Subject: Driverless battery cart for 15 t loads

We overhaul heavy machines on our customers' sites and build our own handling equipment. Today, machine parts move from the crane to the work bays on rented trucks that need a driver and wide lanes. We want a low, driverless battery cart with a fixed load deck, 40 a year.

It carries 15,000 kg. A crane sets the load down on two steel runners, 100 mm wide, 2.5 m long and 560 mm between centres. The load's centre lies within 40 mm of the middle sideways and up to 0.9 m above the deck. The loading height may be 510 mm at most.

The fenced aisles are 1,150 mm wide, with 100 mm to stay free on each side. In the bays the cart must turn on the spot within a 3.8 m circle and move sideways, where a creep will do. Elsewhere we need 0.45 m/s laden. Floors are indoor concrete, at 5 to 40 °C, with dust, some coolant, slopes to 2 % and dips to 4 mm.

A charge must last 5.5 hours laden, moving half of the time. Our chargers give 48 V and 100 A, and a cart should be full again in 2.5 hours. Empty, it may weigh 2,300 kg, because site cranes must lift it.

It has to meet ISO 3691-4, and anyone at any corner must be able to stop it. If it dies in an aisle, two people must be able to free it and tow it out with its load on.

Each cart should cost us no more than EUR 75,000 to build. We have a fabrication and machine shop, and regular suppliers for castings, forgings, gears, heat treatment, plating, rubber, plastics, printed parts, springs, hydraulics and electronics.

---

**What 15 t asks of a narrow cart**

Load and cart together come to 17,000 kg, or 167 kN. The aisle leaves 1,150 − 200 = 950 mm over everything. Lifting rings on the sides stand out 73 mm each, so the body can be 804 wide at most. I take 780, which gives 926 over the rings. The 2.5 m runners need a deck longer than themselves; it is 3,200 long, and the cart 3,284 over the safety edges.

With rolling resistance taken as 2 %, driving takes 3.3 kN, and a 2 % slope adds another 3.3 kN. Turning loaded casters takes far more, and that sets the peak torque.

**Carrying and driving kept apart**

Eight mecanum wheels would allow every movement, but each would press 167 / 8 = 21 kN through narrow rollers, and they are dear. A fixed pair of driven wheels is cheap but can't move sideways.

So four casters carry the load, and two swivelling units drive, one toward each end. Each unit has two driven wheels, and running them opposite ways steers it. The peak couple is 2 × 7.5 kN × 0.235 m = 3.5 kNm. This saves a steering motor and gearbox on each unit, which the price aim favours.

**Sixteen small wheels under a low deck**

Each caster has four wheels, 200 across and 50 wide, with cast polyurethane treads. Wheels of 300 would raise everything above them by 100 and put the pads at 558, over the 510 limit. With 200 the pads lie at 458.

The trail is only 40. When the casters stand crosswise, one side then still bears 215 − 40 = 175 from the middle. The price is a hard swing: I estimate 22 kN to turn all four laden casters across.

**Pressing the drive wheels down**

Springs strong enough for laden grip would press about 28 kN on each unit. Two such units would push with 56 kN under an empty cart that weighs 20 kN, and lift it off its casters.

I therefore use four light springs in each unit, 4 × 28 N/mm × 36 mm = 4 kN, and a 63 mm cylinder that adds force only under load. At 77 bar it gives 24 kN. The safety controllers set the pressure from strain sensors on the caster seats. A lock valve, closed without current, holds the cylinder at every stop, so grip survives a burst hose. A hand pump raises both units for towing.

Each unit slides ±20 mm on four 40 mm rods of chromed 42CrMo4. A rocker evens its two wheel loads.

**From motor to floor**

A 1.5 kW servo motor turns at 3,000 rpm. A 25:1 planetary reducer and gears of 20, 39 and 56 teeth make 70:1 in all. On a 230 mm wheel that is 43 rpm, or 0.52 m/s.

- Rated: 4.77 × 70 × 0.86 = 287 Nm a wheel, so 10 kN from four wheels, against 6.6 kN for rolling and slope.
- Peak: 14.3 × 70 × 0.86 = 860 Nm, so 30 kN, against the 22 kN estimated for swinging the casters.
- Brake: 8 Nm at the motor holds about 650 Nm at the wheel.

The motor must clear the suspension, which puts it 192.5 from the axle. A plain pair of gears of that ratio would need a wheel gear of 284 pitch diameter, larger than the wheel itself. The idler avoids that. It takes both tooth forces, 2 × 12.3 = 25 kN, on a needle bearing.

The outer wheel bearing, a 30209 taper roller, sits in a housing that reaches into the wheel, so the tread has little overhang. Gears are case-hardened 16MnCr5. Cases and covers are cut from S355 plate and milled, because 160 of each a year don't repay casting patterns at this price.

**A frame of plate and tube**

Two 12 mm side walls, two 100 × 100 × 8 tubes and cross plates form the frame, all in S355. The tubes lie at ±298, almost under the runners, so the 15 mm deck spreads load rather than spanning. A deck of 40 mm plate alone would weigh about 780 kg.

With the drive units giving no help, the bending moment is 73.6 kN × (1.275 − 0.625) m = 48 kNm. At the hatch openings, walls, sills, rails and tubes have about 160 × 10⁶ mm⁴. The sill's underside, 287 below the neutral axis, sees about 85 N/mm².

Plates are laser-cut and MAG-welded, and the frame is stress-relieved. The seats for casters and slewing rings are milled afterwards, so that welding can't distort them. Noses and covers are bent or flat sheet. The cable drums and pans are nylon powder prints, since 80 of each a year don't pay for moulds.

**Energy for a shift**

Driving takes 3.3 kN × 0.52 m/s = 1.7 kW, or about 2.3 kW from the battery. Moving half of the time, with 0.2 kW for controls, that is about 7.4 kWh in 5.5 hours. A 48 V, 200 Ah lithium iron phosphate pack holds 9.6 kWh and weighs 95 kg. Lead-acid would weigh about three times as much and couldn't recharge in 2.5 hours.

**Stopping it**

A safety scanner looks out of each end. Contact edges run round the body between the wheel arches, and area sensors watch the sides. Each corner has an emergency stop, and the front panel has a fifth. Safety controllers ramp the drives down, then drop the contactors and apply the brakes.

**Lines across a turning joint**

48 V power runs under one girder, 24 V, signals and hoses under the other, clear of the battery. Each unit swivels ±145° between its stops, so its lines cross in an energy chain that rolls between a drum on the unit and a pan on the frame.

Motors, reducers, bearings, slewing rings, hydraulics, battery, sensors and most controls are bought.

**Assembly and service**

Edges, grommets and scanners go in while the bays are open. Casters and drive units are built on the bench and lifted in from below. Then come hydraulics, battery, electrics trays, panels and hatches, and last the deck on 14 screws, with its pads.

Motors, wheels and casters come out from below. The battery and trays need the deck off, lifted by eyebolts in the pads' threads. Fuses and hand pump sit behind side hatches.

**Check against the brief**

- **Payload 15 t:** to be tested. At the hatches the frame is lightly stressed. Wheels carry 6.7 kN each, or 8.4 with the load 40 off centre. Sideways the worst carries 11.8, and about 14.5 in a stop on the slope. With the drive wheels' tread of 93 Shore A, I expect such wheels to be rated at 10 to 14 kN. That is too little for 14.5 at a creep, and for the 167 / 8 = 21 kN that they bear for a moment if a harder stop lifts the other side. A wider tread would strike the wheel arches, so the casters have a harder one, of 60 Shore D. Judged by hardness, its modulus is about 88 N/mm² against 35, so pressed in equally far it bears 2.5 × 10 = 25 kN. The wheels' rating is to be tested, as are the swing on this tread and how evenly it loads the four wheels on their rigid axle.
- **Tipping sideways:** met by calculation for a ramped stop; if power fails, the brakes bite at once and harder, which is to be tested. Offset gives 147 × 0.04 = 5.9 kNm; stop and slope give 15,000 × 0.45 × 1.36 = 9.2 kNm. The casters right it with 136 × 0.175 = 23.8 kNm. This holds only at 0.1 m/s, 30 bar and a stop of 0.25 m/s². A harder stop may lift casters but can't tip the cart: with its centre 0.1 m inside the wheels, that takes 167 × 0.1² / (2 × 1.36) = 0.6 kJ, and at 0.1 m/s it carries 0.09 kJ.
- **Runners:** met; the pad rows are 556 apart and 2,775 long, though a centred runner ends 45 short of the front pads and rests on those behind them.
- **Width 950 and height 510:** sizes met, 926 and 458. Beyond the 100 mm to stay free, the aisle leaves 12 mm a side for steering error. Whether the cart keeps to that is to be tested; if it doesn't, the lifting rings must stand out less.
- **Turning circle 3.8 m:** size met, 3.35 m over the bumper corners, or 3.44 with the estimated 46 mm by which the ends shift. Laden, a spin can't start with all casters at once; one end must swing first, which is to be tested.
- **Sideways movement:** to be tested, at a creep.
- **Speed 0.45 m/s:** met, 0.52. **Slope 2 %:** drive torque met; grip to be tested.
- **Dips of 4 mm:** within the drive units' ±20 stroke; grip to be tested. The casters are unsprung, so the frame must twist to keep all four down; what that adds to a wheel's load is to be worked out before release. The springs have little fatigue margin over the whole stroke, which they should seldom run; how many such strokes they last must still be calculated.
- **5.5 hours:** met by estimate with a new pack, 7.4 of 9.6 kWh. Worn to 80 % it holds 7.7, and the estimate leaves out the pump and the casters' swings. Their share has to be added, and a larger pack fitted if the sum then fails. **Recharge in 2.5 hours:** 200 Ah / 100 A = 2 hours; the slow end of the charge is to be tested.
- **Mass 2,300 kg:** met by estimate, 2,000.
- **Stop at every corner:** met. **ISO 3691-4, dust, coolant and temperature:** to be tested. The standard also asks for a risk assessment and proof of each safety function's performance level, both still to be done.
- **Freeing it in an aisle:** missed. The hand pump and the rings to tow by are on the sides, more than 0.7 m from the ends, with 185 mm between wall and fence; a fence panel must come off first. Both ends need a towing eye and couplings for a loose hand pump, which take room in the noses. Still to be worked out are the eye's place beside the scanner, its hold in the frame against pull and side force, and the hoses' way from the power pack to both ends. **Towing laden:** to be tested; with the drives raised, a wheel carries up to 12 kN, or (167 / 2 + (5.9 + 4.0) / 0.43) / 8 = 13 kN with a 2 % slope across the aisle, which allows only a creep. Such a slope also cancels the rolling resistance, and all four casters swivel freely, so before anyone pumps, each end must be coupled to a braked tug by a rigid bar that can't swing on the tug.
- **EUR 75,000:** not costed, so not shown; a full costing must precede release. Steering without motors and plate in place of castings serve it.

The casters must stand fore and aft while a load is set down or lifted off. Crosswise, one runner landing first or leaving last can tip the cart, so the controller ends each approach to a crane with a short run lengthwise, its length to be tested. The model below doesn't have the towing gear yet; that gear, the calculation of the frame's twist, the costing, the risk assessment and safety proofs, and the tests of this run and of the casters' wheels, hold up its release.

design.py (build123d, millimetres) builds the pieces and their assembly, and ends with product, the parts list, where each made piece names the folder of its shop programs. Its other words: bodies: what moves as one, the first standing still; joins: how the copies of a body hold; joints: a tree, each at 0 in the pose drawn; stops: copies that meet at the end of a range; couples: gears, screws, belts and cables; rolls: how it runs on the floor; springs: their two ends; cables: drawn only; order: each copy with the way it comes from, and how far; show: about six seconds of the product at work; along: threaded on before the wire is fixed; carries: the load of its use; yearly: how many are made in a year; spec: the ratings, loads, sizes and flows of such a product; drives: what moves each axis; tools: tool points with their payload. Part 1 of 5:

FILE: design.py
"""Heavy-duty top-load mobile robot for 15 t: a welded frame on four casters of four wheels each, driven by two swivelling two-wheel units. The front faces -y."""

import math

from build123d import *


# ---------------------------------------------------------------- body
LENGTH, WIDTH, CORNER = 3200, 780, 120
DECK_Z, DECK_T = 450, 15
PLATE_T, WALL_BOTTOM = 12, 55
FRAME_TOP, INNER, WALL_END = DECK_Z - DECK_T, WIDTH / 2 - PLATE_T, LENGTH / 2 - CORNER
WELD_GAP = 0.5
EDGE_BREAK = 0.5  # on the cut edges that a hand meets, of pieces too large or heavy to tumble
SILL_W, SILL_T = 25, 10
PAD, LONG_PAD, PAD_T, PAD_INSET, LONG_PAD_INSET = 160, 205, 8, 15, 45
PAD_ROW, PAD_PITCH, PAD_LAST = 278, 523, 1240
PADS = [(x, PAD_LAST - k * PAD_PITCH) for x in (-PAD_ROW, PAD_ROW) for k in range(6)]
LONG_PADS = [(-PAD_ROW, 378), (PAD_ROW, -550)]
DECK_SCREW_X, DECK_SCREW_PITCH, DECK_SCREW_INSET = 368, 600, 18
ARCH_W, ARCH_TOP, ARCH_SLANT, RIM_W = 204, 205, 60, 30
HATCH_YS, HATCH_Z, HATCH_W, HATCH_H, HATCH_LAP = (-840, -320, 320, 840), 187, 165, 190, 15
COVER_T, COVER_R, COVER_INSET = 2, 6, 7.5
OPENING_R = 45  # corners of the openings behind the hatches
RIM_BACK = 2  # the rim stands back from the arch for its weld and the casters' sweep
WINDOW_W, WINDOW_H, WINDOW_UP = 76, 46, -14
HOIST_Y, HOIST_Z, HOIST_THREAD = 900, 314, 24
EDGE_Z, EDGE_H, EDGE_OUT, EDGE_R, EDGE_SEAM = 70, 28, 26, 75, 1
BUMPER_OUT = 16  # the shelf stands ahead of the nose, so that its safety edge leads the panel's stop by 12
BUMPER_PLAY = 1  # on each side of shelf and skirt, inside the safety edge's rail, whose ends are screwed to the side walls
EDGE_BACK, EDGE_TONGUE = 4, (6, 12)
EDGE_CHAMBER, EDGE_CHAMBER_OUT = (10, 16), 17
LEAD_HOLE, SIDE_LEAD_Y, END_LEAD_X = 8, 932, 40  # the edges' leads
SIDE_EDGE_SCREWS, END_EDGE_SCREWS, RETURN_SCREW_Y = (-1000, -500, 0, 500, 1000), (-280, 0, 280), 1435

# ---------------------------------------------------------------- noses
NOSE_T, SHELF_Z, LEDGE_Z, BAND_Z = 5, 82, 280, 360
PANEL_W, PANEL_H, PANEL_Z, PANEL_LAP = 330, 160, 177, 15
BUTTON_X, BUTTON_PITCH, BUTTON_HOLE = 109, 40, 22.3  # IEC 60947-5-1 hole, 22 mm
RECESS_W, RECESS_H, RECESS_DEPTH = 140, 108, 24
SCREEN_W, SCREEN_H, BEZEL_T, GLASS = 128, 102, 5, (96, 56)
SCREEN_CUT, SCREEN_DEPTH = (119, 93), 30  # 4.3 inch panel cut-out
CORNER_PLATE_W, CORNER_PLATE_H, CORNER_PLATE_Z, STOP_UP, LAMP_UP = 105, 130, 197, 30, -22
NUMBER, NUMBER_AT, NUMBER_WINDOW, NUMBER_T, NUMBER_INSET = 75, (-214, 136), 68, 1, 6
SCANNER_OUT, SCANNER_Z, SCANNER_BASE, SCANNER_HEAD = 50, 245, (96, 84, 60), (76, 68, 48)
LEDGE_CUT, TUNNEL_W = (116, 98), 130
BRACKET_T, BRACKET_H, BRACKET_SCREW = 4, 37, (30, 265)
NOSE_PORT_Z, DRIVER_HOLE = 200, 14
BUMPER, BUMPER_W = CORNER + BUMPER_OUT, WIDTH - 2 * BUMPER_PLAY

# ---------------------------------------------------------------- inner frame
GIRDER, GIRDER_T, GIRDER_R, GIRDER_X, GIRDER_VENT = 100, 8, 12, 298, 14
RAIL_W, RAIL_T, LUG_L = 25, 15, 40
BATTERY_BAY, WHEEL_BULKHEAD_Y = 199, 1070
BAY_SHELF_Z, BAY_SHELF_W, FLOOR_T, CORNER_CLIP = 76, 140, 8, 2
WEB_BOTTOM, WEB_TOP = 245, 339
SEAT_T, PILOT, PILOT_PLAY = 25, 2, 0.4
PORT_D, LANE_X, LANE_Z, UNIT_LANE_X, CHARGE_PORT = 60, 200, 395, -70, (295, 190)
TRUNK_X, TRUNK_Z = 310, 296  # the ways from end to end lie under the girders, clear of the battery
SERVICE_X, SERVICE_Y, SERVICE_W, SERVICE_BOTTOM = 268, 865, 120, 104  # plates behind the rear sensor hatches
BOSS_D, BOSS_SPIGOT, BOSS_L = 58, 50, 40
END_Y = WALL_END - PLATE_T
WHEEL_BAY_Y = WHEEL_BULKHEAD_Y + PLATE_T
WHEEL_BAY, WHEEL_BAY_MID = END_Y - WHEEL_BAY_Y, (END_Y + WHEEL_BAY_Y) / 2
BETWEEN_GIRDERS = 2 * GIRDER_X - GIRDER

# ---------------------------------------------------------------- casters
CASTER_X, CASTER_Y = 215, 1275
TRAIL = 40
CASTER_D, CASTER_HUB_D, CASTER_DISH = 200, 172, (136, 5)
CASTER_W = 50  # two wheels on each side of the leg
TREAD_SHOULDER, RIM_GROOVE = 3, (4, 2)
CROWN = 0.5  # eases the treads' edges as a caster swings round
CAP_D, CAP_T, CAP_SPIGOT, CAP_PCD, NIPPLE_R, NIPPLE_ANGLE = 80, 6, (60, 4), 20, 58, 40
LEG_T, LEG_TOP_W, LEG_BOSS_R, WHEEL_GAP = 25, 130, 44, 1.5
FORK_Z, FORK_D, FORK_T, FORK_SPIGOT = 212, 150, 20, 3
SWIVEL_OD, SWIVEL_RACE, SWIVEL_ID, SWIVEL_H, SWIVEL_STEP, SWIVEL_PCDS = 210, 152, 90, 30, 5, (184, 118)
MOUNT, MOUNT_T, MOUNT_R, MOUNT_BOLTS, MOUNT_HOLE, SEAT_HOLE = 250, 20, 16, 216, 140, 120
HUB_UNIT, HUB_RACE, HUB_SHOULDER = (50, 90, 30.2), 70, 10  # double-row angular contact bearing of size 3210
CIRCLIP_GROOVE, CIRCLIP_T, HUB_THROAT = (93.5, 3.15), 3, 82  # DIN 472, 90 mm
AXLE_SEAT, AXLE_COLLAR, GREASE_WAY, GREASE_SLANT = 60, 63, 4, 60
GAUGE, GAUGE_X, GAUGE_SCREW_Y = (26, 76, 12), 85, 27  # strain sensor on each caster's seat
SWIVEL_Z = FORK_Z + FORK_T
MOUNT_Z = SWIVEL_Z + SWIVEL_STEP + SWIVEL_H - PILOT
CASTER_SEAT_Z = MOUNT_Z + MOUNT_T - PILOT
PAIR_AT, BEARING_AT = LEG_T / 2 + CASTER_W + 1.5 * WHEEL_GAP, CASTER_W - HUB_SHOULDER - HUB_UNIT[2]  # the gap in a pair of wheels; a bearing from its wheel's back
SPACER_L = 2 * BEARING_AT + WHEEL_GAP
EDGE_RETURN = WALL_END - CASTER_Y - ARCH_W / 2

# ---------------------------------------------------------------- drive units
UNIT_Y, DRIVE_OUT = 580, 285
DRIVE_D, DRIVE_HUB_D, DRIVE_W, DRIVE_DISH = 230, 200, 100, (164, 50)
AXLE_Z = DRIVE_D / 2
SWIVEL_LIMIT, SWIVEL_RANGE = 140, 145  # to the limit switches, and on to the stop posts
STROKE, ROCK = 20, 3.1
# swivel
TRAY_Z, TRAY_T, TRAY_R, TRAY_HOLE, TRAY_HOLE_R, RING_PLAY = 277, 44.5, 160, 40, 93, 0.1
RING_MODULE, RING_TEETH, ENCODER_TEETH = 3, 126, 17
RING_COLLAR, RING_RACE, RING_ID, RING_H, RING_STEP, RING_FACE, RING_PCDS = 364, 304, 230, 42, 8, 27, (338, 264)
DRIVE_SEAT_L, DRIVE_SEAT_HOLE = 490, 240
STOP_R, STOP_BLOCK, STOP_SCREW_X, POST_D, POST_H, POST_SPIGOT = 215, (40, 34, 42), 10, 26, 22, (20, 8)
ENCODER_D, ENCODER_L, ENCODER_PILOT, ENCODER_PCD, ENCODER_FLOOR, ENCODER_SHAFT = 58, 60, 36, 48, 10, 10  # 58 mm clamping flange
ENCODER_HUB, ENCODER_FACE, ENCODER_LIFT = (26, 10), 18, 2
JUNCTION, JUNCTION_X, JUNCTION_WAY, JUNCTION_WAY_X = (90, 30, 20), 106, 20, 102
TRAY_TOP = TRAY_Z + TRAY_T
RING_Z = TRAY_TOP - PILOT
DRIVE_SEAT_Z = RING_Z + RING_STEP + RING_H - PILOT
SEAT_TOP = DRIVE_SEAT_Z + SEAT_T
ENCODER_R = RING_MODULE * (RING_TEETH + ENCODER_TEETH) / 2
POST_ANGLE = 180 - SWIVEL_RANGE - math.degrees(math.asin((STOP_BLOCK[0] + POST_D) / 2 / STOP_R))
LIMIT_ANGLE = 180 - SWIVEL_LIMIT - math.degrees(math.asin(STOP_BLOCK[0] / 2 / STOP_R))
SWITCH_UP = 2
# the energy chain round the steering axis, and the lines in it
CORE, HOSE, CORE_PITCH = 7, 8, 9  # diameters of the chain's cables and hoses; the cables' spacing
DRUM_D, DRUM_FLANGE, DRUM_SCREW_R, LUG_T, LOOP_WALL, LOOP_FLOOR = 146, 232, 60, 8, 3, 2
DRUM_END, DRUM_SLOT, CHAIN_TURN = -165, (-275, -205), -43  # angles from +x
PAN_R, PAN_ANGLES, PAN_END, PAN_EAR_R, PAN_EAR, LIMITER_D = 238, (-98, 20), -90, 247, 24, 10
CHAIN_W, CHAIN_H, CHAIN_BAND, CHAIN_PLAY, CHAIN_LINKS, CHAIN_WINDOW = 40, 36, 3, 0.5, 20, 14
LANES = {"far motor": 6, "near motor": 15, "signals": 24, "hoses": 34}  # from the wall that the chain lies against
CORE_LEVELS, HOSE_LEVELS = [CHAIN_H / 2 + k * CORE_PITCH for k in (-1, 0, 1)], (11, 25)
CHAIN_END_L, TONGUE, TONGUE_SCREW_X, TONGUE_PILOT = 12, (18, 4), -11, (3.2, 14)
CHAIN_SCREW = (4.2, 16)  # ISO 7050, countersunk: it swivels close under the deck
CLAMP, CLAMP_Y, CLAMP_Z, CLAMP_SCREW_X = (54, 12, 42), 130, 243, 22
CLAMP_LINES = [(k - 1.5) * CORE_PITCH for k in range(4)]
LOOP_Z, DRUM_R, WALL_R = SEAT_TOP + LOOP_FLOOR, DRUM_D / 2, PAN_R - LOOP_WALL
# suspension and rocker
CARRIER_W, CARRIER_L = 180, 240
ROD_X, ROD_Y, ROD_D, ROD_HEAD, ROD_SHRINK, ROD_WASHER = 56, 90, 40, (44, 3), 0.06, (58, 8)
SPRING_WIRE, SPRING_D, SPRING_COILS, SPRING_FREE = 6.5, 60, 4.25, 108  # 28 N/mm, 1 kN each at mid stroke; shot-peened, with ground ends
BRIDGE_Z, BRIDGE_T, BRIDGE_SCREW_X = 180, 25, 18
BLOCK_T, BLOCK_H = 60, 100
SLEEVE_OD, SLEEVE_L, SLEEVE_PILOT, WIPER_T = 50, 50, 15, 4  # two graphite-plugged bushes on each rod, between two wipers
BUSH_OD, BUSH_L, BUSH_FLANGE = 45, 40, (60, 5)
ROCKER_L, ROCKER_W, ROCKER_H, ROCKER_SCREWS, ROCKER_DOWEL = 196, 110, 120, (84, 92), (20, 50)
PIN_D, PIN_L, PIN_FLANGE, PIN_PCD = 35, 104, (66, 6), 48
CYLINDER_D, CYLINDER_BORE, CYLINDER_FLANGE, CYLINDER_SCREWS, PISTON_ROD, PISTON_T, GLAND = 80, 63, (DRUM_D, 16), 80, 36, 24, 25
VALVE_BLOCK, VALVE_BLOCK_X, ACCUMULATOR = (56, 44, 52), -76, 92
HOSE_END_L, HOSE_THREAD = 45, (10, 8)  # M10 x 1 port of ISO 6149; adapter and nut are 14 across flats
BLOCK_Z, BRIDGE_TOP = BRIDGE_Z - BLOCK_H, BRIDGE_Z + BRIDGE_T
ROD_BOTTOM = BLOCK_Z - STROKE
SLEEVE_ZS, WIPER_ZS = (WIPER_T + 1, BLOCK_H + SLEEVE_PILOT - SLEEVE_L), (1, BLOCK_H + SLEEVE_PILOT + 1)  # from the block's underside
SPRING_L, BARREL_Z, FLANGE_Z = TRAY_Z - BRIDGE_TOP, BRIDGE_TOP + STROKE + 3, RING_Z + CYLINDER_FLANGE[1]
# drive train, measured outward from the middle of the unit
MODULE, WHEEL_TEETH, IDLER_TEETH, PINION_TEETH, GEAR_W, BACKLASH, REDUCTION = 2.5, 56, 39, 20, 25, 0.15, 25
CASE_RADII, POCKET_RADII, LID_T, CASE_T, POCKET_DEPTH = (96, 66), (75, 40), 24.6, 59.5, 30.5
GROUND_CLEARANCE = 31
CASE_SCREW_R, CASE_SCREWS_MID, CASE_SCREW_END, CASE_DOWEL_MID = 85.5, ((74, 73.5), (130, 65)), 55, (160, 60)
INNER_TAPER, OUTER_TAPER = (40, 80, 19.75, 18, 16), (45, 85, 20.75, 19, 16)  # bearings 30208 and 30209: bore, outside, width, cone, cup
CUP_DEPTH, SEAL, SEAL_LIP = 17, (45, 62, 8), (54, 3)
CONE_ROOM, CAGE_ROOM = (71, 3), (76, 3)  # the shoulders behind the inner and the outer cup: they clear the cage, and let a puller's claws behind the cup
HOUSING_D, HOUSING_BORE, HOUSING_SPIGOT, HOUSING_FLANGE, HOUSING_PCD, HOUSING_GAP = 104, 87, (100, 16), (150, 14), 126, 2
SHIM_T = 0.5  # picked from 0.1 to 1, to give the taper bearings 0.03 to 0.08 of end play
O_RING, O_RING_GROOVE, O_RING_LAND = (95, 2.5), (96, 3.4), 5  # O-ring 95 x 2.5
GEAR_SEAT, GEAR_HUB, COLLAR = 42, (68, 70), 52
WHEEL_SEAT, WHEEL_TAPER, WHEEL_WASHER, WHEEL_SCREW = 44, 1 / 10, (56, 14), 16  # DIN 1448 taper, drawn up by one screw
GEAR_KEY, WHEEL_KEY, PINION_KEY = (12, 8, 63, 5), (12, 8, 40, 5), (8, 7, 40, 4)  # DIN 6885: width, height, length, depth in the shaft
NEEDLE, PINION_NEEDLE, IDLER_SOCKET, THRUST = (30, 40, 20), (40, 47, 12), 12, (48, 2.5)  # needle bearings NK 30/20 and HK4012
REDUCER_D, REDUCER_L, ADAPTER_L, REDUCER_PILOT, REDUCER_PCD, REDUCER_SHAFT, REDUCER_NECK = 115, 135, 50, (80, 4), 100, 25, 35
OUTPUT_SHOULDER, OUTPUT_END = 5, 55  # from the reducer's flange
RETAINER, RETAINER_SCREW, RETAINER_ROOM, NECK_HOLE = (34, 8), 10, (40, 21.5), 44
MOTOR_FLANGE, MOTOR_PILOT, MOTOR_PCD, MOTOR_SHAFT, MOTOR_L, MOTOR_FLANGE_T = 130, (110, 5), 145, (22, 45), 150, 14  # 130 mm servo flange
BRAKE, MOTOR_ENCODER = (110, 38), (80, 25)
TERMINAL_BOX, TERMINAL_BOX_AT, TERMINAL_BOX_TURN, MOTOR_GLAND, MOTOR_GLAND_UP, MOTOR_GLAND_PITCH = (66, 42, 50), -168, 25, (13, 14), 30, 16
MOTOR_NM, MOTOR_PEAK_NM, BRAKE_NM, MOTOR_RPM, EFFICIENCY = 4.77, 14.3, 8, 3000, 0.86
IDLER_AT = MODULE * (WHEEL_TEETH + IDLER_TEETH) / 2
MOTOR_AT = IDLER_AT + MODULE * (IDLER_TEETH + PINION_TEETH) / 2
RATIO = REDUCTION * WHEEL_TEETH / PINION_TEETH
LID_AT = ROCKER_L / 2
CASE_AT = LID_AT + LID_T
INNER_CUP_AT = LID_AT + LID_T - CUP_DEPTH
GEAR_AT = INNER_CUP_AT + INNER_TAPER[2]
FLOOR_AT, SHIM_AT, HUB_AT = CASE_AT + POCKET_DEPTH, CASE_AT + CASE_T, DRIVE_OUT - DRIVE_W
HOUSING_AT, HUB_BOSS_AT = SHIM_AT + SHIM_T - HOUSING_SPIGOT[1], HUB_AT + DRIVE_DISH[1]
HOUSING_L = HUB_BOSS_AT - HOUSING_GAP - HOUSING_AT
SEAL_AT = HOUSING_AT + HOUSING_L - SEAL_LIP[1] - SEAL[2]
OUTER_CUP_AT = SEAL_AT - CAGE_ROOM[1]
SHAFT_AT, TAPER_AT, SHAFT_END = GEAR_AT - INNER_TAPER[3], HUB_BOSS_AT - HOUSING_GAP, DRIVE_OUT - 2
SHAFT_L = SHAFT_END - SHAFT_AT
MESH_AT, GEAR_KEY_AT, WHEEL_KEY_AT = GEAR_AT + GEAR_W / 2, GEAR_AT + GEAR_HUB[1] / 2, (TAPER_AT + SHAFT_END) / 2
PINION_AT = LID_AT + OUTPUT_SHOULDER
PINION_HUB, PINION_L = GEAR_AT - PINION_AT, FLOOR_AT + PINION_NEEDLE[2] - PINION_AT

# ---------------------------------------------------------------- supply and controls
BATTERY, BATTERY_FOOT, BATTERY_SCREWS, BATTERY_EYE_X = (420, 370, 270), (470, 8), (448, 300), 120
PACK_Y, PACK_FOOT, PACK_SCREWS, PACK_AXIS = 1002, (200, 120, 6), (170, 100), 70
SHEET_TRAY, SHEET_TRAY_T, SHEET_TRAY_LIP, TRAY_PORT = (480, 356), 4, 22, (0, -125)
EAR, EAR_T = 10, 4
DEVICES = {  # length, width, height, and the place on the tray or service plate
    "Servo driver": (218, 116, 40, (-112, 25)),
    "Bus junction": (200, 30, 18, (0, -58)),
    "Safety controller": (130, 60, 24, (150, -115)),
    "Navigation controller": (170, 100, 26, (135, 25)),
    "Contactor": (84, 56, 50, (70, 0)),
    "Second contactor": (84, 56, 50, (182, 0)),
    "Precharge resistor": (70, 22, 16, (182, -52)),
    "Main fuse": (110, 32, 24, (0, -37)),
    "Branch fuses": (150, 40, 44, (0, 15)),
}
FRONT_DEVICES = ("Servo driver", "Bus junction", "Safety controller", "Navigation controller")
REAR_DEVICES = (*FRONT_DEVICES[:3], "Contactor", "Second contactor", "Precharge resistor")
FUSE_DEVICES = ("Main fuse", "Branch fuses")
HAND_PUMP, HAND_PUMP_Y, HAND_PUMP_SCREWS = (130, 44, 44), -5, 110
CONVERTER = (150, 120, 60)
BOARD, BOARD_INSET, BOARD_AT, STANDOFF = (100, 70, 1.6), 5, (-165, -115), 10
PLUG_H = 9
BOARD_PLUGS = {"bus": (27, 28), "panel": (-8, -28), "lamps": (27, -28)}
SIDE_SENSOR_L, SENSOR_BRACKET = 40, (80, 36, 40)
SOCKET_CUT, SOCKET_UP, SOCKET_SCREWS = 52, 2, (56, 44)
SOUNDER_X, ANTENNA_X = -BUTTON_X, BUTTON_X

# ---------------------------------------------------------------- threads and fits
PITCH = {3: 0.5, 4: 0.7, 5: 0.8, 6: 1, 8: 1.25, 10: 1.5, 12: 1.75, 16: 2, 24: 3}
TAP_DRILL = {3: 2.5, 4: 3.3, 5: 4.2, 6: 5, 8: 6.8, 10: 8.5, 12: 10.2, 16: 14, 24: 21}
CLEARANCE = {3: 3.4, 4: 4.5, 5: 5.5, 6: 6.6, 8: 9, 10: 11, 12: 13.5, 16: 17.5}
COUNTERBORE = {8: (14, 9), 10: (17, 11), 12: (20, 13)}
COUNTERSINK = {4: 9.4, 6: 13.8, 8: 18.3, 10: 22.8}
CAP_HEAD = {3: 5.5, 4: 7, 5: 8.5, 6: 10, 8: 13, 10: 16, 12: 18, 16: 24}
THREAD_DEPTH = {5: 12, 6: 16, 8: 18, 10: 20, 12: 24, 16: 32}
SUNK, PRESS, SLIP, RUN, LEAD_IN = 0.2, 0.05, 0.02, 0.08, 0.8
OUTER_FIT, INNER_FIT, NEEDLE_FIT = 0.04, 0.03, 0.02  # bearing seats P7, n6 and N6
CUP_SEAT, NEEDLE_SEAT, PINION_NEEDLE_SEAT = INNER_TAPER[1] - OUTER_FIT, NEEDLE[1] - NEEDLE_FIT, PINION_NEEDLE[1] - OUTER_FIT
ON, UNDER = (Align.CENTER, Align.CENTER, Align.MIN), (Align.CENTER, Align.CENTER, Align.MAX)


# ================================================================ patterns
def grid(width, height, x=0, y=0):
    return [(x + i * width / 2, y + j * height / 2) for j in (-1, 1) for i in (-1, 1)]


def polar(radius, angle, x=0, y=0):
    return (x + radius * math.cos(math.radians(angle)), y + radius * math.sin(math.radians(angle)))


def bolt_circle(diameter, count, start=0, x=0):
    return [polar(diameter / 2, start + 360 * k / count, x) for k in range(count)]


def cover_screws(width, height, x=0, y=0):
    return grid(width - 2 * COVER_INSET, height - 2 * COVER_INSET, x, y)


def device_screws(name):
    length, width, _, (x, y) = DEVICES[name]
    return grid(length - EAR, width - 2 * EAR, x, y) if width >= 100 else [(x + i * (length - EAR) / 2, y) for i in (-1, 1)]


def upright(origin, normal):
    """A face that stands upright: its z is the normal, its y points up."""
    return Plane(origin, x_dir=Vector(0, 0, 1).cross(Vector(normal)), z_dir=normal)


def level(z):
    return Plane.XY.offset(z)


def underside(z=0):
    """The lower face at height z; points on it keep their x and y."""
    return lambda point: Location((*point, z), (180, 0, 0))


CHAMFER_MID = (WIDTH / 2 - CORNER / 2, LENGTH / 2 - CORNER / 2)
PAD_SCREWS, LONG_PAD_SCREWS = grid(PAD - 2 * PAD_INSET, PAD - 2 * PAD_INSET), grid(PAD - 2 * LONG_PAD_INSET, LONG_PAD - 2 * LONG_PAD_INSET)
PAD_HOLES = [(x + u, y + v) for pads, screws in ((PADS, PAD_SCREWS), (LONG_PADS, LONG_PAD_SCREWS)) for x, y in pads for u, v in screws]
RAIL_SCREWS = [k * DECK_SCREW_PITCH for k in range(-2, 3)]
DECK_SCREWS = [(x, y) for x in (-DECK_SCREW_X, DECK_SCREW_X) for y in RAIL_SCREWS] + grid(*(2 * (v - DECK_SCREW_INSET / math.sqrt(2)) for v in CHAMFER_MID))
RAIL_HOLES = [(y, INNER - RAIL_W / 2 - DECK_SCREW_X) for y in RAIL_SCREWS]
LUG_HOLE = (0, DECK_SCREW_INSET - NOSE_T - RAIL_W / 2)
HATCH_SCREWS, CORNER_SCREWS = cover_screws(HATCH_W, HATCH_H), cover_screws(CORNER_PLATE_W, CORNER_PLATE_H)
PANEL_SCREWS = cover_screws(PANEL_W, PANEL_H) + [(0, j * (PANEL_H / 2 - COVER_INSET)) for j in (-1, 1)]
NUMBER_SCREWS = grid(NUMBER - 2 * NUMBER_INSET, NUMBER - 2 * NUMBER_INSET)
BUTTONS = [(i * BUTTON_X, j * BUTTON_PITCH) for j in (1, 0, -1) for i in (-1, 1)]
WALL_HATCH_HOLES = [(y + u, HATCH_Z + v) for y in HATCH_YS for u, v in HATCH_SCREWS]
WALL_EDGE_HOLES = [(y, EDGE_Z) for y in (*SIDE_EDGE_SCREWS, -RETURN_SCREW_Y, RETURN_SCREW_Y)]
WALL_LEAD = (-SIDE_LEAD_Y, EDGE_Z)
LANE_PORTS = [(-LANE_X, LANE_Z), (LANE_X, LANE_Z)]
WHEEL_BAY_PORTS, TRUNK_PORTS = [*LANE_PORTS, (UNIT_LANE_X, LANE_Z)], [(-TRUNK_X, TRUNK_Z), (TRUNK_X, TRUNK_Z)]
GAUGE_SCREWS, PUMP_SCREWS = [(0, -GAUGE_SCREW_Y), (0, GAUGE_SCREW_Y)], [(i * HAND_PUMP_SCREWS / 2, HAND_PUMP_Y) for i in (-1, 1)]
SEAT_GAUGE_SCREWS = [(-GAUGE_X, y) for _, y in GAUGE_SCREWS]
BRACKET_SCREWS = [(i * BRACKET_SCREW[0], BRACKET_SCREW[1]) for i in (-1, 1)]
SCANNER_SCREWS = grid(SCANNER_BASE[0] - 30, SCANNER_BASE[1] - 30)
TRAY_SCREWS = grid(TUNNEL_W + PLATE_T, SHEET_TRAY[1] - 40)
WEB_HOLES = [(y, 0) for _, y in TRAY_SCREWS[::2]]
BOARD_SCREWS = grid(BOARD[0] - 2 * BOARD_INSET, BOARD[1] - 2 * BOARD_INSET)
SENSOR_SCREWS = [(i * WINDOW_W / 3, -SIDE_SENSOR_L * 0.6) for i in (-1, 1)]
PACK_HOLES = grid(*PACK_SCREWS, 0, WHEEL_BAY_Y - BAY_SHELF_W / 2 - PACK_Y)
MOUNT_SCREWS, CAP_SCREWS = grid(MOUNT_BOLTS, MOUNT_BOLTS), bolt_circle(CAP_PCD, 3, 60)
SWIVEL_OUTER_SCREWS, SWIVEL_INNER_SCREWS = (bolt_circle(d, 6) for d in SWIVEL_PCDS)
RING_OUTER_SCREWS, RING_INNER_SCREWS = (bolt_circle(d, 12, 15) for d in RING_PCDS)
RODS, PIN_SCREWS = grid(2 * ROD_X, 2 * ROD_Y), bolt_circle(PIN_PCD, 3, 90)
BRIDGE_SCREWS, CYLINDER_HOLES = grid(2 * BRIDGE_SCREW_X, 2 * ROD_Y), grid(CYLINDER_SCREWS, CYLINDER_SCREWS)
POSTS = [polar(STOP_R, -90 + i * POST_ANGLE) for i in (-1, 1)]
PROXIMITY = [polar(STOP_R, -90 + angle) for angle in (-LIMIT_ANGLE, LIMIT_ANGLE, 180)]
STOP_SCREWS = [(-STOP_SCREW_X, 0), (STOP_SCREW_X, 0)]
SEAT_STOP_SCREWS = [(x, STOP_R) for x, _ in STOP_SCREWS]
ENCODER_SCREWS = bolt_circle(ENCODER_PCD, 3, 90)
TRAY_ENCODER_SCREWS = [(x, y - ENCODER_R) for x, y in ENCODER_SCREWS]
JUNCTION_SCREWS = [(i * (JUNCTION[0] - 1.5 * EAR) / 2, 0) for i in (-1, 1)]
JUNCTION_HOLES, TRAY_HOLES = [(JUNCTION_X, x) for x, _ in JUNCTION_SCREWS], [(0, -TRAY_HOLE_R), (0, TRAY_HOLE_R)]
CLAMP_SCREWS = [(-CLAMP_SCREW_X, 0), (CLAMP_SCREW_X, 0)]
CLAMP_HOLES = grid(2 * CLAMP_SCREW_X, 2 * CLAMP_Y)
DRUM_SCREWS, PAN_SCREWS = [polar(DRUM_SCREW_R, a) for a in (-90, 0, 90)], [polar(PAN_EAR_R, a) for a in (-65, -45, -25)]
LID_SCREWS, LID_DOWELS, CASE_DOWELS = grid(*ROCKER_SCREWS), [(i * ROCKER_DOWEL[0], i * ROCKER_DOWEL[1]) for i in (-1, 1)], [(-CASE_SCREW_R, 0), CASE_DOWEL_MID]
CASE_SCREWS = [*(polar(CASE_SCREW_R, a) for a in (125, 235)), *((x, j * y) for x, y in CASE_SCREWS_MID for j in (-1, 1)), *(polar(CASE_SCREW_END, a, MOTOR_AT) for a in (-90, 0, 90))]
HOUSING_SCREWS = bolt_circle(HOUSING_PCD, 6)
REDUCER_SCREWS, MOTOR_SCREWS = bolt_circle(REDUCER_PCD, 4, 45), bolt_circle(MOTOR_PCD, 4, 45)
DOWEL_DEPTH, DOWEL_FLOAT = 16, 1  # the second dowel of a pair stands in a slot, with so much room each way along it
TOOLING = {"Caster seat": grid(200, 340), "Drive seat": grid(420, 420), "Caster mount": bolt_circle(236, 4), "Swivel tray": grid(90, 340), "Carrier": grid(144, 40)}  # holes to screw a plate down for milling
NOSE_FRONT, BUMPER_FRONT = upright((0, -CORNER, 0), (0, -1, 0)), upright((0, -BUMPER, 0), (0, -1, 0))
NOSE_CORNERS = [upright((i * CHAMFER_MID[0], -CORNER / 2, 0), (i, -1, 0)) for i in (-1, 1)]


# ================================================================ features
def on(face, points):
    """Places on a face (a Plane, or an underside), each with its z pointing out of the metal."""
    return [face(p) if callable(face) else face.location * Location(p) for p in points]


def holes(face, points, diameter, depth):
    with Locations(*on(face, points)):
        Cylinder(diameter / 2, depth, align=UNDER, mode=Mode.SUBTRACT)


def blind_threads(face, points, size):
    """Tapped to the usual depth, and drilled three pitches deeper."""
    holes(face, points, size, THREAD_DEPTH[size])
    holes(face, points, TAP_DRILL[size], THREAD_DEPTH[size] + 3 * PITCH[size])


def eased_threads(face, points, size, depth):
    """Tapped through, with the mouths on that face broken."""
    holes(face, points, size, depth)
    with Locations(*on(face, points)):
        Cone(0, size / 2 + EDGE_BREAK, size / 2 + EDGE_BREAK, align=UNDER, mode=Mode.SUBTRACT)


def counterbores(face, points, size, depth):
    holes(face, points, CLEARANCE[size], depth)
    holes(face, points, *COUNTERBORE[size])


def countersinks(face, points, size, depth):
    holes(face, points, CLEARANCE[size], depth)
    with Locations(*on(face, points)):
        Cone(0, COUNTERSINK[size] / 2, COUNTERSINK[size] / 2, align=UNDER, mode=Mode.SUBTRACT)


def seats(face, points, diameter, depth):
    """A bored seat with a lead-in chamfer."""
    holes(face, points, diameter, depth)
    with Locations(*on(face, points)):
        Cone(diameter / 2, diameter / 2 + LEAD_IN, LEAD_IN, align=UNDER, mode=Mode.SUBTRACT)


def dowel_slot(face, points, diameter, inset=0):
    """The slot for the second of two dowels: as wide as the dowel, and pointing at the first."""
    first, second = on(face, points)
    with BuildSketch(Plane(second.position, x_dir=second.position - first.position, z_dir=Plane(second).z_dir)) as slot:
        SlotCenterToCenter(2 * DOWEL_FLOAT, diameter - 2 * inset)
    return slot.sketch


def dowel_holes(face, points, diameter):
    """A round hole that locates, and a slot that clocks."""
    holes(face, points[:1], diameter, DOWEL_DEPTH)
    extrude(dowel_slot(face, points, diameter), -DOWEL_DEPTH, mode=Mode.SUBTRACT)


def bosses(face, points, diameter, height):
    with Locations(*on(face, points)):
        Cylinder(diameter / 2, height, align=ON)


def border(builder, side):
    """The edges round a piece's top (side 1) or bottom (side -1)."""
    return builder.faces().sort_by(Axis.Z)[-1 if side > 0 else 0].outer_wire().edges()


def long_edges(edges):
    """Those along a bent strip, without the two across its ends."""
    return edges.filter_by(lambda edge: edge.geom_type == GeomType.CIRCLE or edge.length > 2 * NOSE_T)


def tips(builder):
    """The two upright edges in which a nose's outer face ends."""
    uprights = builder.edges().filter_by(Axis.Z).sort_by(Axis.X)
    return [uprights[0], uprights[-1]]


def half_section(outside, inside=(), edge=LEAD_IN):
    """Half of a turned piece, from steps of (diameter, length) or cones of (diameter, length, end diameter) along z. Its outer corners are chamfered, and a slight step up is a taper."""
    def stairs(steps):
        z, points = 0, []
        for diameter, length, *cone in steps:
            taper = 2 if points and 0 < diameter / 2 - points[-1][0] < 0.6 else 0
            points += [(diameter / 2, z + taper), ((cone or [diameter])[0] / 2, z + length)]
            z += length
        return points

    corners = stairs(outside) + stairs(inside or [(0, sum(step[1] for step in outside))])[::-1]
    points = []
    for before, corner, after in zip([corners[-1], *corners], corners, [*corners[1:], corners[0]]):
        into, out = Vector(corner) - Vector(before), Vector(after) - Vector(corner)
        size = min(edge, 0.3 * into.length, 0.3 * out.length) if corner[0] and into.cross(out).Z > 0 and into.dot(out) == 0 else 0
        points += [Vector(corner) - into.normalized() * size, Vector(corner) + out.normalized() * size] if size else [Vector(corner)]
    with BuildSketch(Plane.XZ) as section:
        Polygon(*points, align=None)
    return section.sketch


def strip(points, thickness, radius):
    """The end view of a bent strip, from the corners of its middle line."""
    with BuildSketch() as section:
        with BuildLine():
            FilletPolyline(*points, radius=radius + thickness / 2)
        trace(line_width=thickness)
    return section.sketch


def two_circles(radii, distance):
    """Two circles on the x axis and their common tangents."""
    angle = math.degrees(math.acos((radii[0] - radii[1]) / distance))
    with BuildSketch() as outline:
        with BuildLine():
            big = CenterArc((0, 0), radii[0], angle, 360 - 2 * angle)
            small = CenterArc((distance, 0), radii[1], -angle, 2 * angle)
            Line(big @ 1, small @ 0)
            Line(small @ 1, big @ 0)
        make_face()
    return outline.sketch


def sector(inside, outside, start, end):
    """Part of a ring, between two radii and two angles."""
    with BuildSketch() as outline:
        with BuildLine():
            small, big = (CenterArc((0, 0), radius, start, end - start) for radius in (inside, outside))
            Line(small @ 0, big @ 0)
            Line(small @ 1, big @ 1)
        make_face()
    return outline.sketch


def gear_outline(module, teeth):
    """Involute teeth of 20 degrees with round roots, the first on +x."""
    pitch = module * teeth / 2
    base, tip, root = pitch * math.cos(math.radians(20)), pitch + module, pitch - 1.25 * module
    involute = lambda r: math.tan(a := math.acos(min(base / r, 1))) - a
    half = lambda r: math.degrees((math.pi * module / 2 - BACKLASH) / 2 / pitch + involute(pitch) - involute(r))
    foot = root + 0.2 * module
    start = max(base, foot)
    radii = (start, (start + tip) / 2 - 0.2 * module, tip)
    edges = []
    for k in range(teeth):
        middle = 360 * k / teeth
        rising, falling = ([polar(r, middle + side * half(r)) for r in radii] for side in (-1, 1))
        feet = [polar(foot, middle + turn) for turn in (-half(start), half(start), 360 / teeth - half(start))]
        edges += [Edge.make_three_point_arc(*rising), Edge.make_three_point_arc(rising[2], polar(tip, middle), falling[2]), Edge.make_three_point_arc(*falling[::-1])]
        edges.append(Edge.make_three_point_arc(feet[1], polar(root, middle + 180 / teeth), feet[2]))
        if start > foot:
            edges += [Edge.make_line(feet[0], rising[0]), Edge.make_line(falling[0], feet[1])]
    return Face(Wire(edges))


def keyway_top(bore, key):
    return bore / 2 + key[1] - key[3] + 0.3


def hub_keyway(bore, key, length):
    Box(keyway_top(bore, key), key[0], length, align=(Align.MIN, Align.CENTER, Align.MIN), mode=Mode.SUBTRACT)


def key_seat(diameter, key, z):
    """The floor of a key's seat in a shaft, on its +x side."""
    return Plane((diameter / 2 - key[3], 0, z), x_dir=(0, 0, 1), z_dir=(1, 0, 0))


def cover_outline(width, height, screws, size=5):
    with BuildSketch() as outline:
        RectangleRounded(width, height, COVER_R)
        with Locations(*screws):
            Circle(CLEARANCE[size] / 2, mode=Mode.SUBTRACT)
    return outline.sketch


def arch_outline(margin):
    half, top, slant = ARCH_W / 2 + margin, ARCH_TOP + margin, ARCH_SLANT + margin / 2
    return [(-half, WALL_BOTTOM), (half, WALL_BOTTOM), (half, top - slant), (half - slant, top), (slant - half, top), (-half, top - slant)]


def nose_line(inset, back=0):
    """The outline of a nose, so far inside its outer faces; its ends stand back from the frame along the chamfers."""
    end, knee = WIDTH / 2 - inset * math.sqrt(2) - back, WIDTH / 2 - CORNER - inset * math.tan(math.radians(22.5))
    return [(-end, -back), (-knee, inset - CORNER), (knee, inset - CORNER), (end, -back)]


NOSE_STRIP = nose_line(NOSE_T / 2, NOSE_T / 2 / math.sqrt(2))
SKIRT_STRIP = [(i * (BUMPER_W - NOSE_T) / 2, y) for i, y in ((-1, 0), (-1, NOSE_T / 2 - BUMPER), (1, NOSE_T / 2 - BUMPER), (1, 0))]
NOSE_WALL_Z, SHELF_DRAIN = SHELF_Z + NOSE_T, (END_LEAD_X, -50)
PANEL_OPENING, CORNER_OPENING = (PANEL_W - 2 * PANEL_LAP, PANEL_H - 2 * PANEL_LAP), (CORNER_PLATE_W - 2 * PANEL_LAP, CORNER_PLATE_H - 2 * PANEL_LAP)
NOSE_THREADS = [(NOSE_FRONT, [(x, PANEL_Z + y) for x, y in PANEL_SCREWS], 5), (NOSE_FRONT, [(NUMBER_AT[0] + x, NUMBER_AT[1] + y) for x, y in NUMBER_SCREWS], 3),
                *((face, [(x, CORNER_PLATE_Z + y) for x, y in CORNER_SCREWS], 5) for face in NOSE_CORNERS)]


# ================================================================ frame
def make_side_wall():
    with BuildPart() as wall:
        with BuildSketch():
            with Locations((0, WALL_BOTTOM)):
                Rectangle(2 * WALL_END, FRAME_TOP - WALL_BOTTOM, align=(Align.CENTER, Align.MIN))
            with Locations((-CASTER_Y, 0), (CASTER_Y, 0)):
                Polygon(*arch_outline(0), align=None, mode=Mode.SUBTRACT)
            with Locations(*[(y, HATCH_Z) for y in HATCH_YS]):
                RectangleRounded(HATCH_W - 2 * HATCH_LAP, HATCH_H - 2 * HATCH_LAP, OPENING_R, mode=Mode.SUBTRACT)
            with Locations((-HOIST_Y, HOIST_Z), (HOIST_Y, HOIST_Z)):
                Circle((BOSS_SPIGOT + WELD_GAP) / 2, mode=Mode.SUBTRACT)
        extrude(amount=PLATE_T)
        chamfer(border(wall, 1), EDGE_BREAK)
        holes(level(PLATE_T), WALL_HATCH_HOLES, 5, PLATE_T)
        holes(level(PLATE_T), WALL_EDGE_HOLES, CLEARANCE[6], PLATE_T)
        holes(level(PLATE_T), [WALL_LEAD], LEAD_HOLE, PLATE_T)
    return wall.part


def make_arch_rim():
    with BuildPart() as rim:
        with BuildSketch():
            Polygon(*arch_outline(RIM_W), align=None)
            Polygon(*arch_outline(RIM_BACK), align=None, mode=Mode.SUBTRACT)
        extrude(amount=PLATE_T)
    return rim.part


def make_side_sill():
    with BuildPart() as sill:
        Box(2 * CASTER_Y - ARCH_W, SILL_W, SILL_T, align=UNDER)
    return sill.part


def make_end_sill():
    """Lies under the end bulkhead, and under both walls as far as their arches."""
    with BuildPart() as sill:
        with BuildSketch():
            Rectangle(WIDTH, EDGE_RETURN, align=(Align.CENTER, Align.MIN))
            with Locations((0, SILL_W + EDGE_RETURN / 2)):
                RectangleRounded(WIDTH - 2 * SILL_W, EDGE_RETURN, COVER_R, mode=Mode.SUBTRACT)
        extrude(amount=SILL_T)
        chamfer(border(sill, 1) + border(sill, -1), EDGE_BREAK)
    return sill.part


def make_hoist_boss():
    with BuildPart() as boss:
        revolve(half_section([(BOSS_D, BOSS_L - PLATE_T), (BOSS_SPIGOT, PLATE_T)]), Axis.Z)
        holes(level(BOSS_L), [(0, 0)], HOIST_THREAD, BOSS_L)
    return boss.part


def make_girder():
    with BuildPart() as girder:
        with BuildSketch(Plane.YZ):
            RectangleRounded(GIRDER, GIRDER, GIRDER_R)
            RectangleRounded(GIRDER - 2 * GIRDER_T, GIRDER - 2 * GIRDER_T, GIRDER_R - GIRDER_T, mode=Mode.SUBTRACT)
        extrude(amount=END_Y, both=True)
    return girder.part


def make_deck_rail():
    with BuildPart() as rail:
        Box(2 * END_Y, RAIL_W, RAIL_T, align=UNDER)
        holes(level(0), RAIL_HOLES, 8, RAIL_T)
    return rail.part


def make_deck_lug():
    with BuildPart() as lug:
        Box(LUG_L, RAIL_W, RAIL_T, align=UNDER)
        holes(level(0), [LUG_HOLE], 8, RAIL_T)
    return lug.part


def bulkhead(bottom, ports):
    """A cross member, notched for the girders."""
    with BuildPart() as plate:
        with BuildSketch():
            with Locations((0, bottom)):
                Rectangle(2 * INNER, FRAME_TOP - GIRDER - bottom, align=(Align.CENTER, Align.MIN))
                Rectangle(BETWEEN_GIRDERS - WELD_GAP, FRAME_TOP - bottom, align=(Align.CENTER, Align.MIN))
            with Locations(*ports):
                Circle(PORT_D / 2, mode=Mode.SUBTRACT)
        extrude(amount=PLATE_T)
        chamfer(plate.edges().filter_by(Axis.X).group_by(Axis.Y)[0], EDGE_BREAK)
    return plate.part


def make_battery_bulkhead():
    return bulkhead(WALL_BOTTOM, [*TRUNK_PORTS, (-CHARGE_PORT[0], CHARGE_PORT[1])])


def make_wheel_bulkhead():
    return bulkhead(BAY_SHELF_Z + PLATE_T, WHEEL_BAY_PORTS)


def make_end_bulkhead():
    with BuildPart() as plate:
        with BuildSketch():
            with Locations((0, WALL_BOTTOM)):
                Rectangle(2 * INNER, FRAME_TOP - WALL_BOTTOM, align=(Align.CENTER, Align.MIN))
            with Locations(*[(x, EDGE_Z) for x in END_EDGE_SCREWS]):
                Circle(DRIVER_HOLE / 2, mode=Mode.SUBTRACT)  # ways to the safety edge's screws
            with Locations(*[(x, FRAME_TOP - GIRDER / 2) for x in (-GIRDER_X, GIRDER_X)]):
                Circle(GIRDER_VENT / 2, mode=Mode.SUBTRACT)  # the girders breathe through these while the frame is welded and stress-relieved
            with Locations((0, LEDGE_Z)):
                Rectangle(TUNNEL_W, BAND_Z - LEDGE_Z - NOSE_T, align=(Align.CENTER, Align.MIN), mode=Mode.SUBTRACT)
            with Locations((0, NOSE_PORT_Z)):
                Circle(PORT_D / 2, mode=Mode.SUBTRACT)
        extrude(amount=PLATE_T)
        chamfer(plate.edges().filter_by(Axis.X).group_by(Axis.Y)[0], EDGE_BREAK)
        holes(level(PLATE_T), BRACKET_SCREWS, CLEARANCE[4], PLATE_T)
    return plate.part


def make_battery_floor():
    with BuildPart() as floor:
        Box(2 * INNER, 2 * BATTERY_BAY, FLOOR_T, align=ON)
        chamfer(floor.edges().filter_by(Axis.Z), CORNER_CLIP)
        chamfer(border(floor, -1), EDGE_BREAK)
        eased_threads(underside(), grid(*BATTERY_SCREWS), 8, FLOOR_T)
    return floor.part


def make_bay_shelf():
    with BuildPart() as shelf:
        Box(2 * INNER, BAY_SHELF_W, PLATE_T, align=ON)
        chamfer(shelf.edges().filter_by(Axis.Z), CORNER_CLIP)
        chamfer(border(shelf, 1) + border(shelf, -1), EDGE_BREAK)
        eased_threads(underside(), PACK_HOLES, 8, PLATE_T)
    return shelf.part


FUSE_SCREWS = [point for name in FUSE_DEVICES for point in device_screws(name)]


def make_service_plate():
    """Hangs from a girder, its x upward; its origin faces the middle of the hatch's height."""
    with BuildPart() as plate:
        with Locations((SERVICE_BOTTOM - HATCH_Z, 0)):
            Box(FRAME_TOP - GIRDER - SERVICE_BOTTOM, SERVICE_W, FLOOR_T, align=(Align.MIN, Align.CENTER, Align.MIN))
        holes(level(FLOOR_T), FUSE_SCREWS, 4, FLOOR_T)
        holes(level(FLOOR_T), PUMP_SCREWS, 8, FLOOR_T)
    return plate.part


WEB_EDGE = Plane((0, WEB_TOP - WEB_BOTTOM, PLATE_T / 2), x_dir=(1, 0, 0), z_dir=(0, 1, 0))


def make_seat_web():
    with BuildPart() as web:
        Box(WHEEL_BAY, WEB_TOP - WEB_BOTTOM, PLATE_T, align=(Align.CENTER, Align.MIN, Align.MIN))
        blind_threads(WEB_EDGE, WEB_HOLES, 6)
    return web.part


CASTER_SEAT_X, MOUNT_RECESS = (TUNNEL_W / 2 + PLATE_T - CASTER_X, INNER - CASTER_X), MOUNT + 1

def make_caster_seat():
    """Lies with its milled face up; in the frame that face looks down."""
    with BuildPart() as seat:
        with BuildSketch():
            with Locations((sum(CASTER_SEAT_X) / 2, 0)):
                Rectangle(CASTER_SEAT_X[1] - CASTER_SEAT_X[0], WHEEL_BAY)
            Circle(SEAT_HOLE / 2, mode=Mode.SUBTRACT)
        extrude(amount=SEAT_T)
        with BuildSketch(level(SEAT_T)):
            RectangleRounded(MOUNT_RECESS, MOUNT_RECESS, MOUNT_R)
        extrude(amount=-PILOT, mode=Mode.SUBTRACT)
        holes(level(SEAT_T), MOUNT_SCREWS, 16, SEAT_T)
        holes(level(SEAT_T), SEAT_GAUGE_SCREWS, 8, SEAT_T)
        holes(level(SEAT_T), TOOLING["Caster seat"], CLEARANCE[6], SEAT_T)
    return seat.part


def make_drive_seat():
    with BuildPart() as seat:
        with BuildSketch():
            Rectangle(BETWEEN_GIRDERS, DRIVE_SEAT_L)
            Circle(DRIVE_SEAT_HOLE / 2, mode=Mode.SUBTRACT)
        extrude(amount=SEAT_T)
        holes(underside(), [(0, 0)], RING_COLLAR + PILOT_PLAY, PILOT)
        counterbores(level(SEAT_T), RING_OUTER_SCREWS, 12, SEAT_T)
        holes(level(SEAT_T), PAN_SCREWS, 6, SEAT_T)
        holes(level(SEAT_T), SEAT_STOP_SCREWS, CLEARANCE[10], SEAT_T)
        holes(level(SEAT_T), TOOLING["Drive seat"], CLEARANCE[6], SEAT_T)
    return seat.part


# ================================================================ noses
def make_nose_band():
    with BuildPart() as band:
        extrude(strip(NOSE_STRIP, NOSE_T, NOSE_T), FRAME_TOP - BAND_Z, dir=(0, 0, 1))
        chamfer(long_edges(border(band, 1) + border(band, -1)) + tips(band), EDGE_BREAK)
    return band.part


def nose_plan():
    with BuildSketch() as plan:
        Polygon(*nose_line(NOSE_T), align=None)
        fillet(plan.vertices().group_by(Axis.Y)[0], NOSE_T)
    return plan.sketch


def make_nose_soffit():
    with BuildPart() as soffit:
        extrude(nose_plan(), NOSE_T)
        chamfer(border(soffit, -1), EDGE_BREAK)
    return soffit.part


def make_nose_ledge():
    with BuildPart() as ledge:
        extrude(nose_plan(), NOSE_T)
        with BuildSketch():
            RectangleRounded(LEDGE_CUT[0], 2 * LEDGE_CUT[1], COVER_R)
        extrude(amount=NOSE_T, mode=Mode.SUBTRACT)
        chamfer(border(ledge, 1), EDGE_BREAK)
    return ledge.part


def make_nose_wall():
    with BuildPart() as wall:
        extrude(level(NOSE_WALL_Z) * strip(NOSE_STRIP, NOSE_T, NOSE_T), LEDGE_Z - NOSE_WALL_Z, dir=(0, 0, 1))
        chamfer(long_edges(border(wall, 1) + border(wall, -1)) + tips(wall), EDGE_BREAK)
        with BuildSketch(NOSE_FRONT):
            with Locations((0, PANEL_Z)):
                RectangleRounded(*PANEL_OPENING, COVER_R)
        with BuildSketch(*NOSE_CORNERS):
            with Locations((0, CORNER_PLATE_Z)):
                RectangleRounded(*CORNER_OPENING, COVER_R)
        extrude(amount=-NOSE_T, mode=Mode.SUBTRACT)
        for face, points, size in NOSE_THREADS:
            holes(face, points, size, NOSE_T)
    return wall.part


def make_bumper_shelf():
    with BuildPart() as shelf:
        with BuildSketch() as plan:
            Rectangle(BUMPER_W, BUMPER, align=(Align.CENTER, Align.MAX))
            fillet(plan.vertices().group_by(Axis.Y)[0], EDGE_R)
            with Locations(SHELF_DRAIN):
                Circle(PORT_D / 4, mode=Mode.SUBTRACT)  # drain, and way for the safety edge's lead
        extrude(amount=NOSE_T)
        chamfer(border(shelf, 1), EDGE_BREAK)
    return shelf.part


def make_bumper_skirt():
    with BuildPart() as skirt:
        extrude(level(WALL_BOTTOM) * strip(SKIRT_STRIP, NOSE_T, EDGE_R - NOSE_T), SHELF_Z - WALL_BOTTOM, dir=(0, 0, 1))
        chamfer(long_edges(border(skirt, -1)), EDGE_BREAK)
        holes(BUMPER_FRONT, [(x, EDGE_Z) for x in END_EDGE_SCREWS], CLEARANCE[6], NOSE_T)
        holes(BUMPER_FRONT, [(END_LEAD_X, EDGE_Z)], LEAD_HOLE, NOSE_T)
    return skirt.part


# ================================================================ deck and covers
def make_deck():
    with BuildPart() as deck:
        with BuildSketch() as plan:
            Rectangle(WIDTH, LENGTH)
            chamfer(plan.vertices(), CORNER)
        extrude(amount=DECK_T)
        chamfer(border(deck, 1) + border(deck, -1), EDGE_BREAK)
        holes(level(DECK_T), PAD_HOLES, 8, DECK_T)
        countersinks(level(DECK_T), DECK_SCREWS, 8, DECK_T)
    return deck.part


def pad(length, screws):
    with BuildPart() as plate:
        with BuildSketch():
            RectangleRounded(PAD, length, 3)
        extrude(amount=PAD_T)
        countersinks(level(PAD_T), screws, 8, PAD_T)
    return plate.part


def make_load_pad():
    return pad(PAD, PAD_SCREWS)


def make_long_pad():
    return pad(LONG_PAD, LONG_PAD_SCREWS)


def make_hatch():
    with BuildPart() as hatch:
        extrude(cover_outline(HATCH_W, HATCH_H, HATCH_SCREWS), COVER_T)
    return hatch.part


def make_sensor_hatch():
    with BuildPart() as hatch:
        add(make_hatch())
        with Locations((0, WINDOW_UP)):
            Box(WINDOW_W, WINDOW_H, COVER_T, align=ON, mode=Mode.SUBTRACT)
    return hatch.part


def make_socket_hatch():
    with BuildPart() as hatch:
        add(make_hatch())
        holes(level(COVER_T), [(0, SOCKET_UP)], SOCKET_CUT, COVER_T)
        holes(level(COVER_T), grid(*SOCKET_SCREWS, 0, SOCKET_UP), CLEARANCE[4], COVER_T)
    return hatch.part


def angle_bracket(width, reach, height, thickness):
    """An angle along x: its foot lies on z = 0 and reaches toward -y, its back stands against y = 0."""
    middle = thickness / 2
    return extrude(Plane.YZ * strip([(-reach, middle), (-middle, middle), (-middle, height)], thickness, thickness), width / 2, dir=(1, 0, 0), both=True)


def make_sensor_bracket():
    with BuildPart() as bracket:
        angle_bracket(SENSOR_BRACKET[0], SENSOR_BRACKET[2], SENSOR_BRACKET[1], COVER_T)
        holes(level(COVER_T), SENSOR_SCREWS, CLEARANCE[4], COVER_T)
    return bracket.part


SCANNER_HOLES = [(x, y - SCANNER_OUT) for x, y in SCANNER_SCREWS]
BRACKET_REACH = SCANNER_OUT + SCANNER_BASE[1] / 2
BRACKET_THREADS = [(x, z - SCANNER_Z + BRACKET_T) for x, z in BRACKET_SCREWS]
BRACKET_BACK = upright((0, 0, 0), (0, 1, 0))


def make_scanner_bracket():
    with BuildPart() as bracket:
        angle_bracket(SCANNER_BASE[0], BRACKET_REACH, BRACKET_H, BRACKET_T)
        holes(level(BRACKET_T), SCANNER_HOLES, CLEARANCE[5], BRACKET_T)
        holes(BRACKET_BACK, BRACKET_THREADS, 4, BRACKET_T)
    return bracket.part


def make_corner_plate():
    with BuildPart() as plate:
        extrude(cover_outline(CORNER_PLATE_W, CORNER_PLATE_H, CORNER_SCREWS), COVER_T)
        holes(level(COVER_T), [(0, STOP_UP), (0, LAMP_UP)], BUTTON_HOLE, COVER_T)
    return plate.part


def make_control_panel():
    with BuildPart() as panel:
        extrude(cover_outline(PANEL_W, PANEL_H, PANEL_SCREWS), COVER_T)
        chamfer(border(panel, 1), EDGE_BREAK)
        Box(RECESS_W, RECESS_H, COVER_T, align=ON, mode=Mode.SUBTRACT)
        chamfer(panel.faces().sort_by(Axis.Z)[-1].inner_wires().sort_by(SortBy.LENGTH)[-1].edges(), EDGE_BREAK)
        holes(level(COVER_T), BUTTONS, BUTTON_HOLE, COVER_T)
    return panel.part


ISOLATOR_SCREWS = [(0, -22), (0, 22)]


def make_rear_panel():
    with BuildPart() as panel:
        extrude(cover_outline(PANEL_W, PANEL_H, PANEL_SCREWS), COVER_T)
        chamfer(border(panel, 1), EDGE_BREAK)
        holes(level(COVER_T), [(x, 0) for x in (SOUNDER_X, 0, ANTENNA_X)], BUTTON_HOLE, COVER_T)
        holes(level(COVER_T), ISOLATOR_SCREWS, CLEARANCE[5], COVER_T)
    return panel.part


BOX_RELIEF = 3


def make_screen_box():
    """A tray with four flanges, welded behind the control panel's window."""
    with BuildPart() as box:
        for across, along, plane in ((RECESS_W, RECESS_H, Plane.XZ), (RECESS_H, RECESS_W, Plane.YZ)):
            half, top = (across + COVER_T) / 2, RECESS_DEPTH + COVER_T
            section = strip([(-half, top), (-half, COVER_T / 2), (half, COVER_T / 2), (half, top)], COVER_T, COVER_T)
            extrude(plane * section, along / 2 - BOX_RELIEF, dir=plane.z_dir, both=True)
        Box(*SCREEN_CUT, COVER_T, align=ON, mode=Mode.SUBTRACT)
    return box.part


def make_number_plate():
    with BuildPart() as plate:
        extrude(cover_outline(NUMBER, NUMBER, NUMBER_SCREWS, 3), NUMBER_T)
    return plate.part


def make_number_frame():
    with BuildPart() as frame:
        add(make_number_plate())
        holes(level(NUMBER_T), [(0, 0)], NUMBER_WINDOW, NUMBER_T)
    return frame.part


def tray_threads(devices):
    return [point for name in devices for point in device_screws(name)]


STANDOFFS = [(BOARD_AT[0] + x, BOARD_AT[1] + y) for x, y in BOARD_SCREWS]
STANDOFF_HOLE = 4.2


def electrics_tray(devices):
    half, middle = (SHEET_TRAY[1] - SHEET_TRAY_T) / 2, SHEET_TRAY_T / 2
    with BuildPart() as tray:
        section = strip([(-half, SHEET_TRAY_LIP), (-half, middle), (half, middle), (half, SHEET_TRAY_LIP)], SHEET_TRAY_T, SHEET_TRAY_T)
        extrude(Plane.YZ * section, SHEET_TRAY[0] / 2, dir=(1, 0, 0), both=True)
        for points, diameter in ((TRAY_SCREWS, CLEARANCE[6]), (tray_threads(devices), 4), (STANDOFFS, STANDOFF_HOLE), ([TRAY_PORT], PORT_D)):
            holes(level(SHEET_TRAY_T), points, diameter, SHEET_TRAY_T)
    return tray.part


def make_front_tray():
    return electrics_tray(FRONT_DEVICES)


def make_rear_tray():
    return electrics_tray(REAR_DEVICES)


def make_output_board():
    with BuildPart() as board:
        Box(*BOARD, align=ON)
        holes(level(BOARD[2]), BOARD_SCREWS, 3.2, BOARD[2])
    return board.part
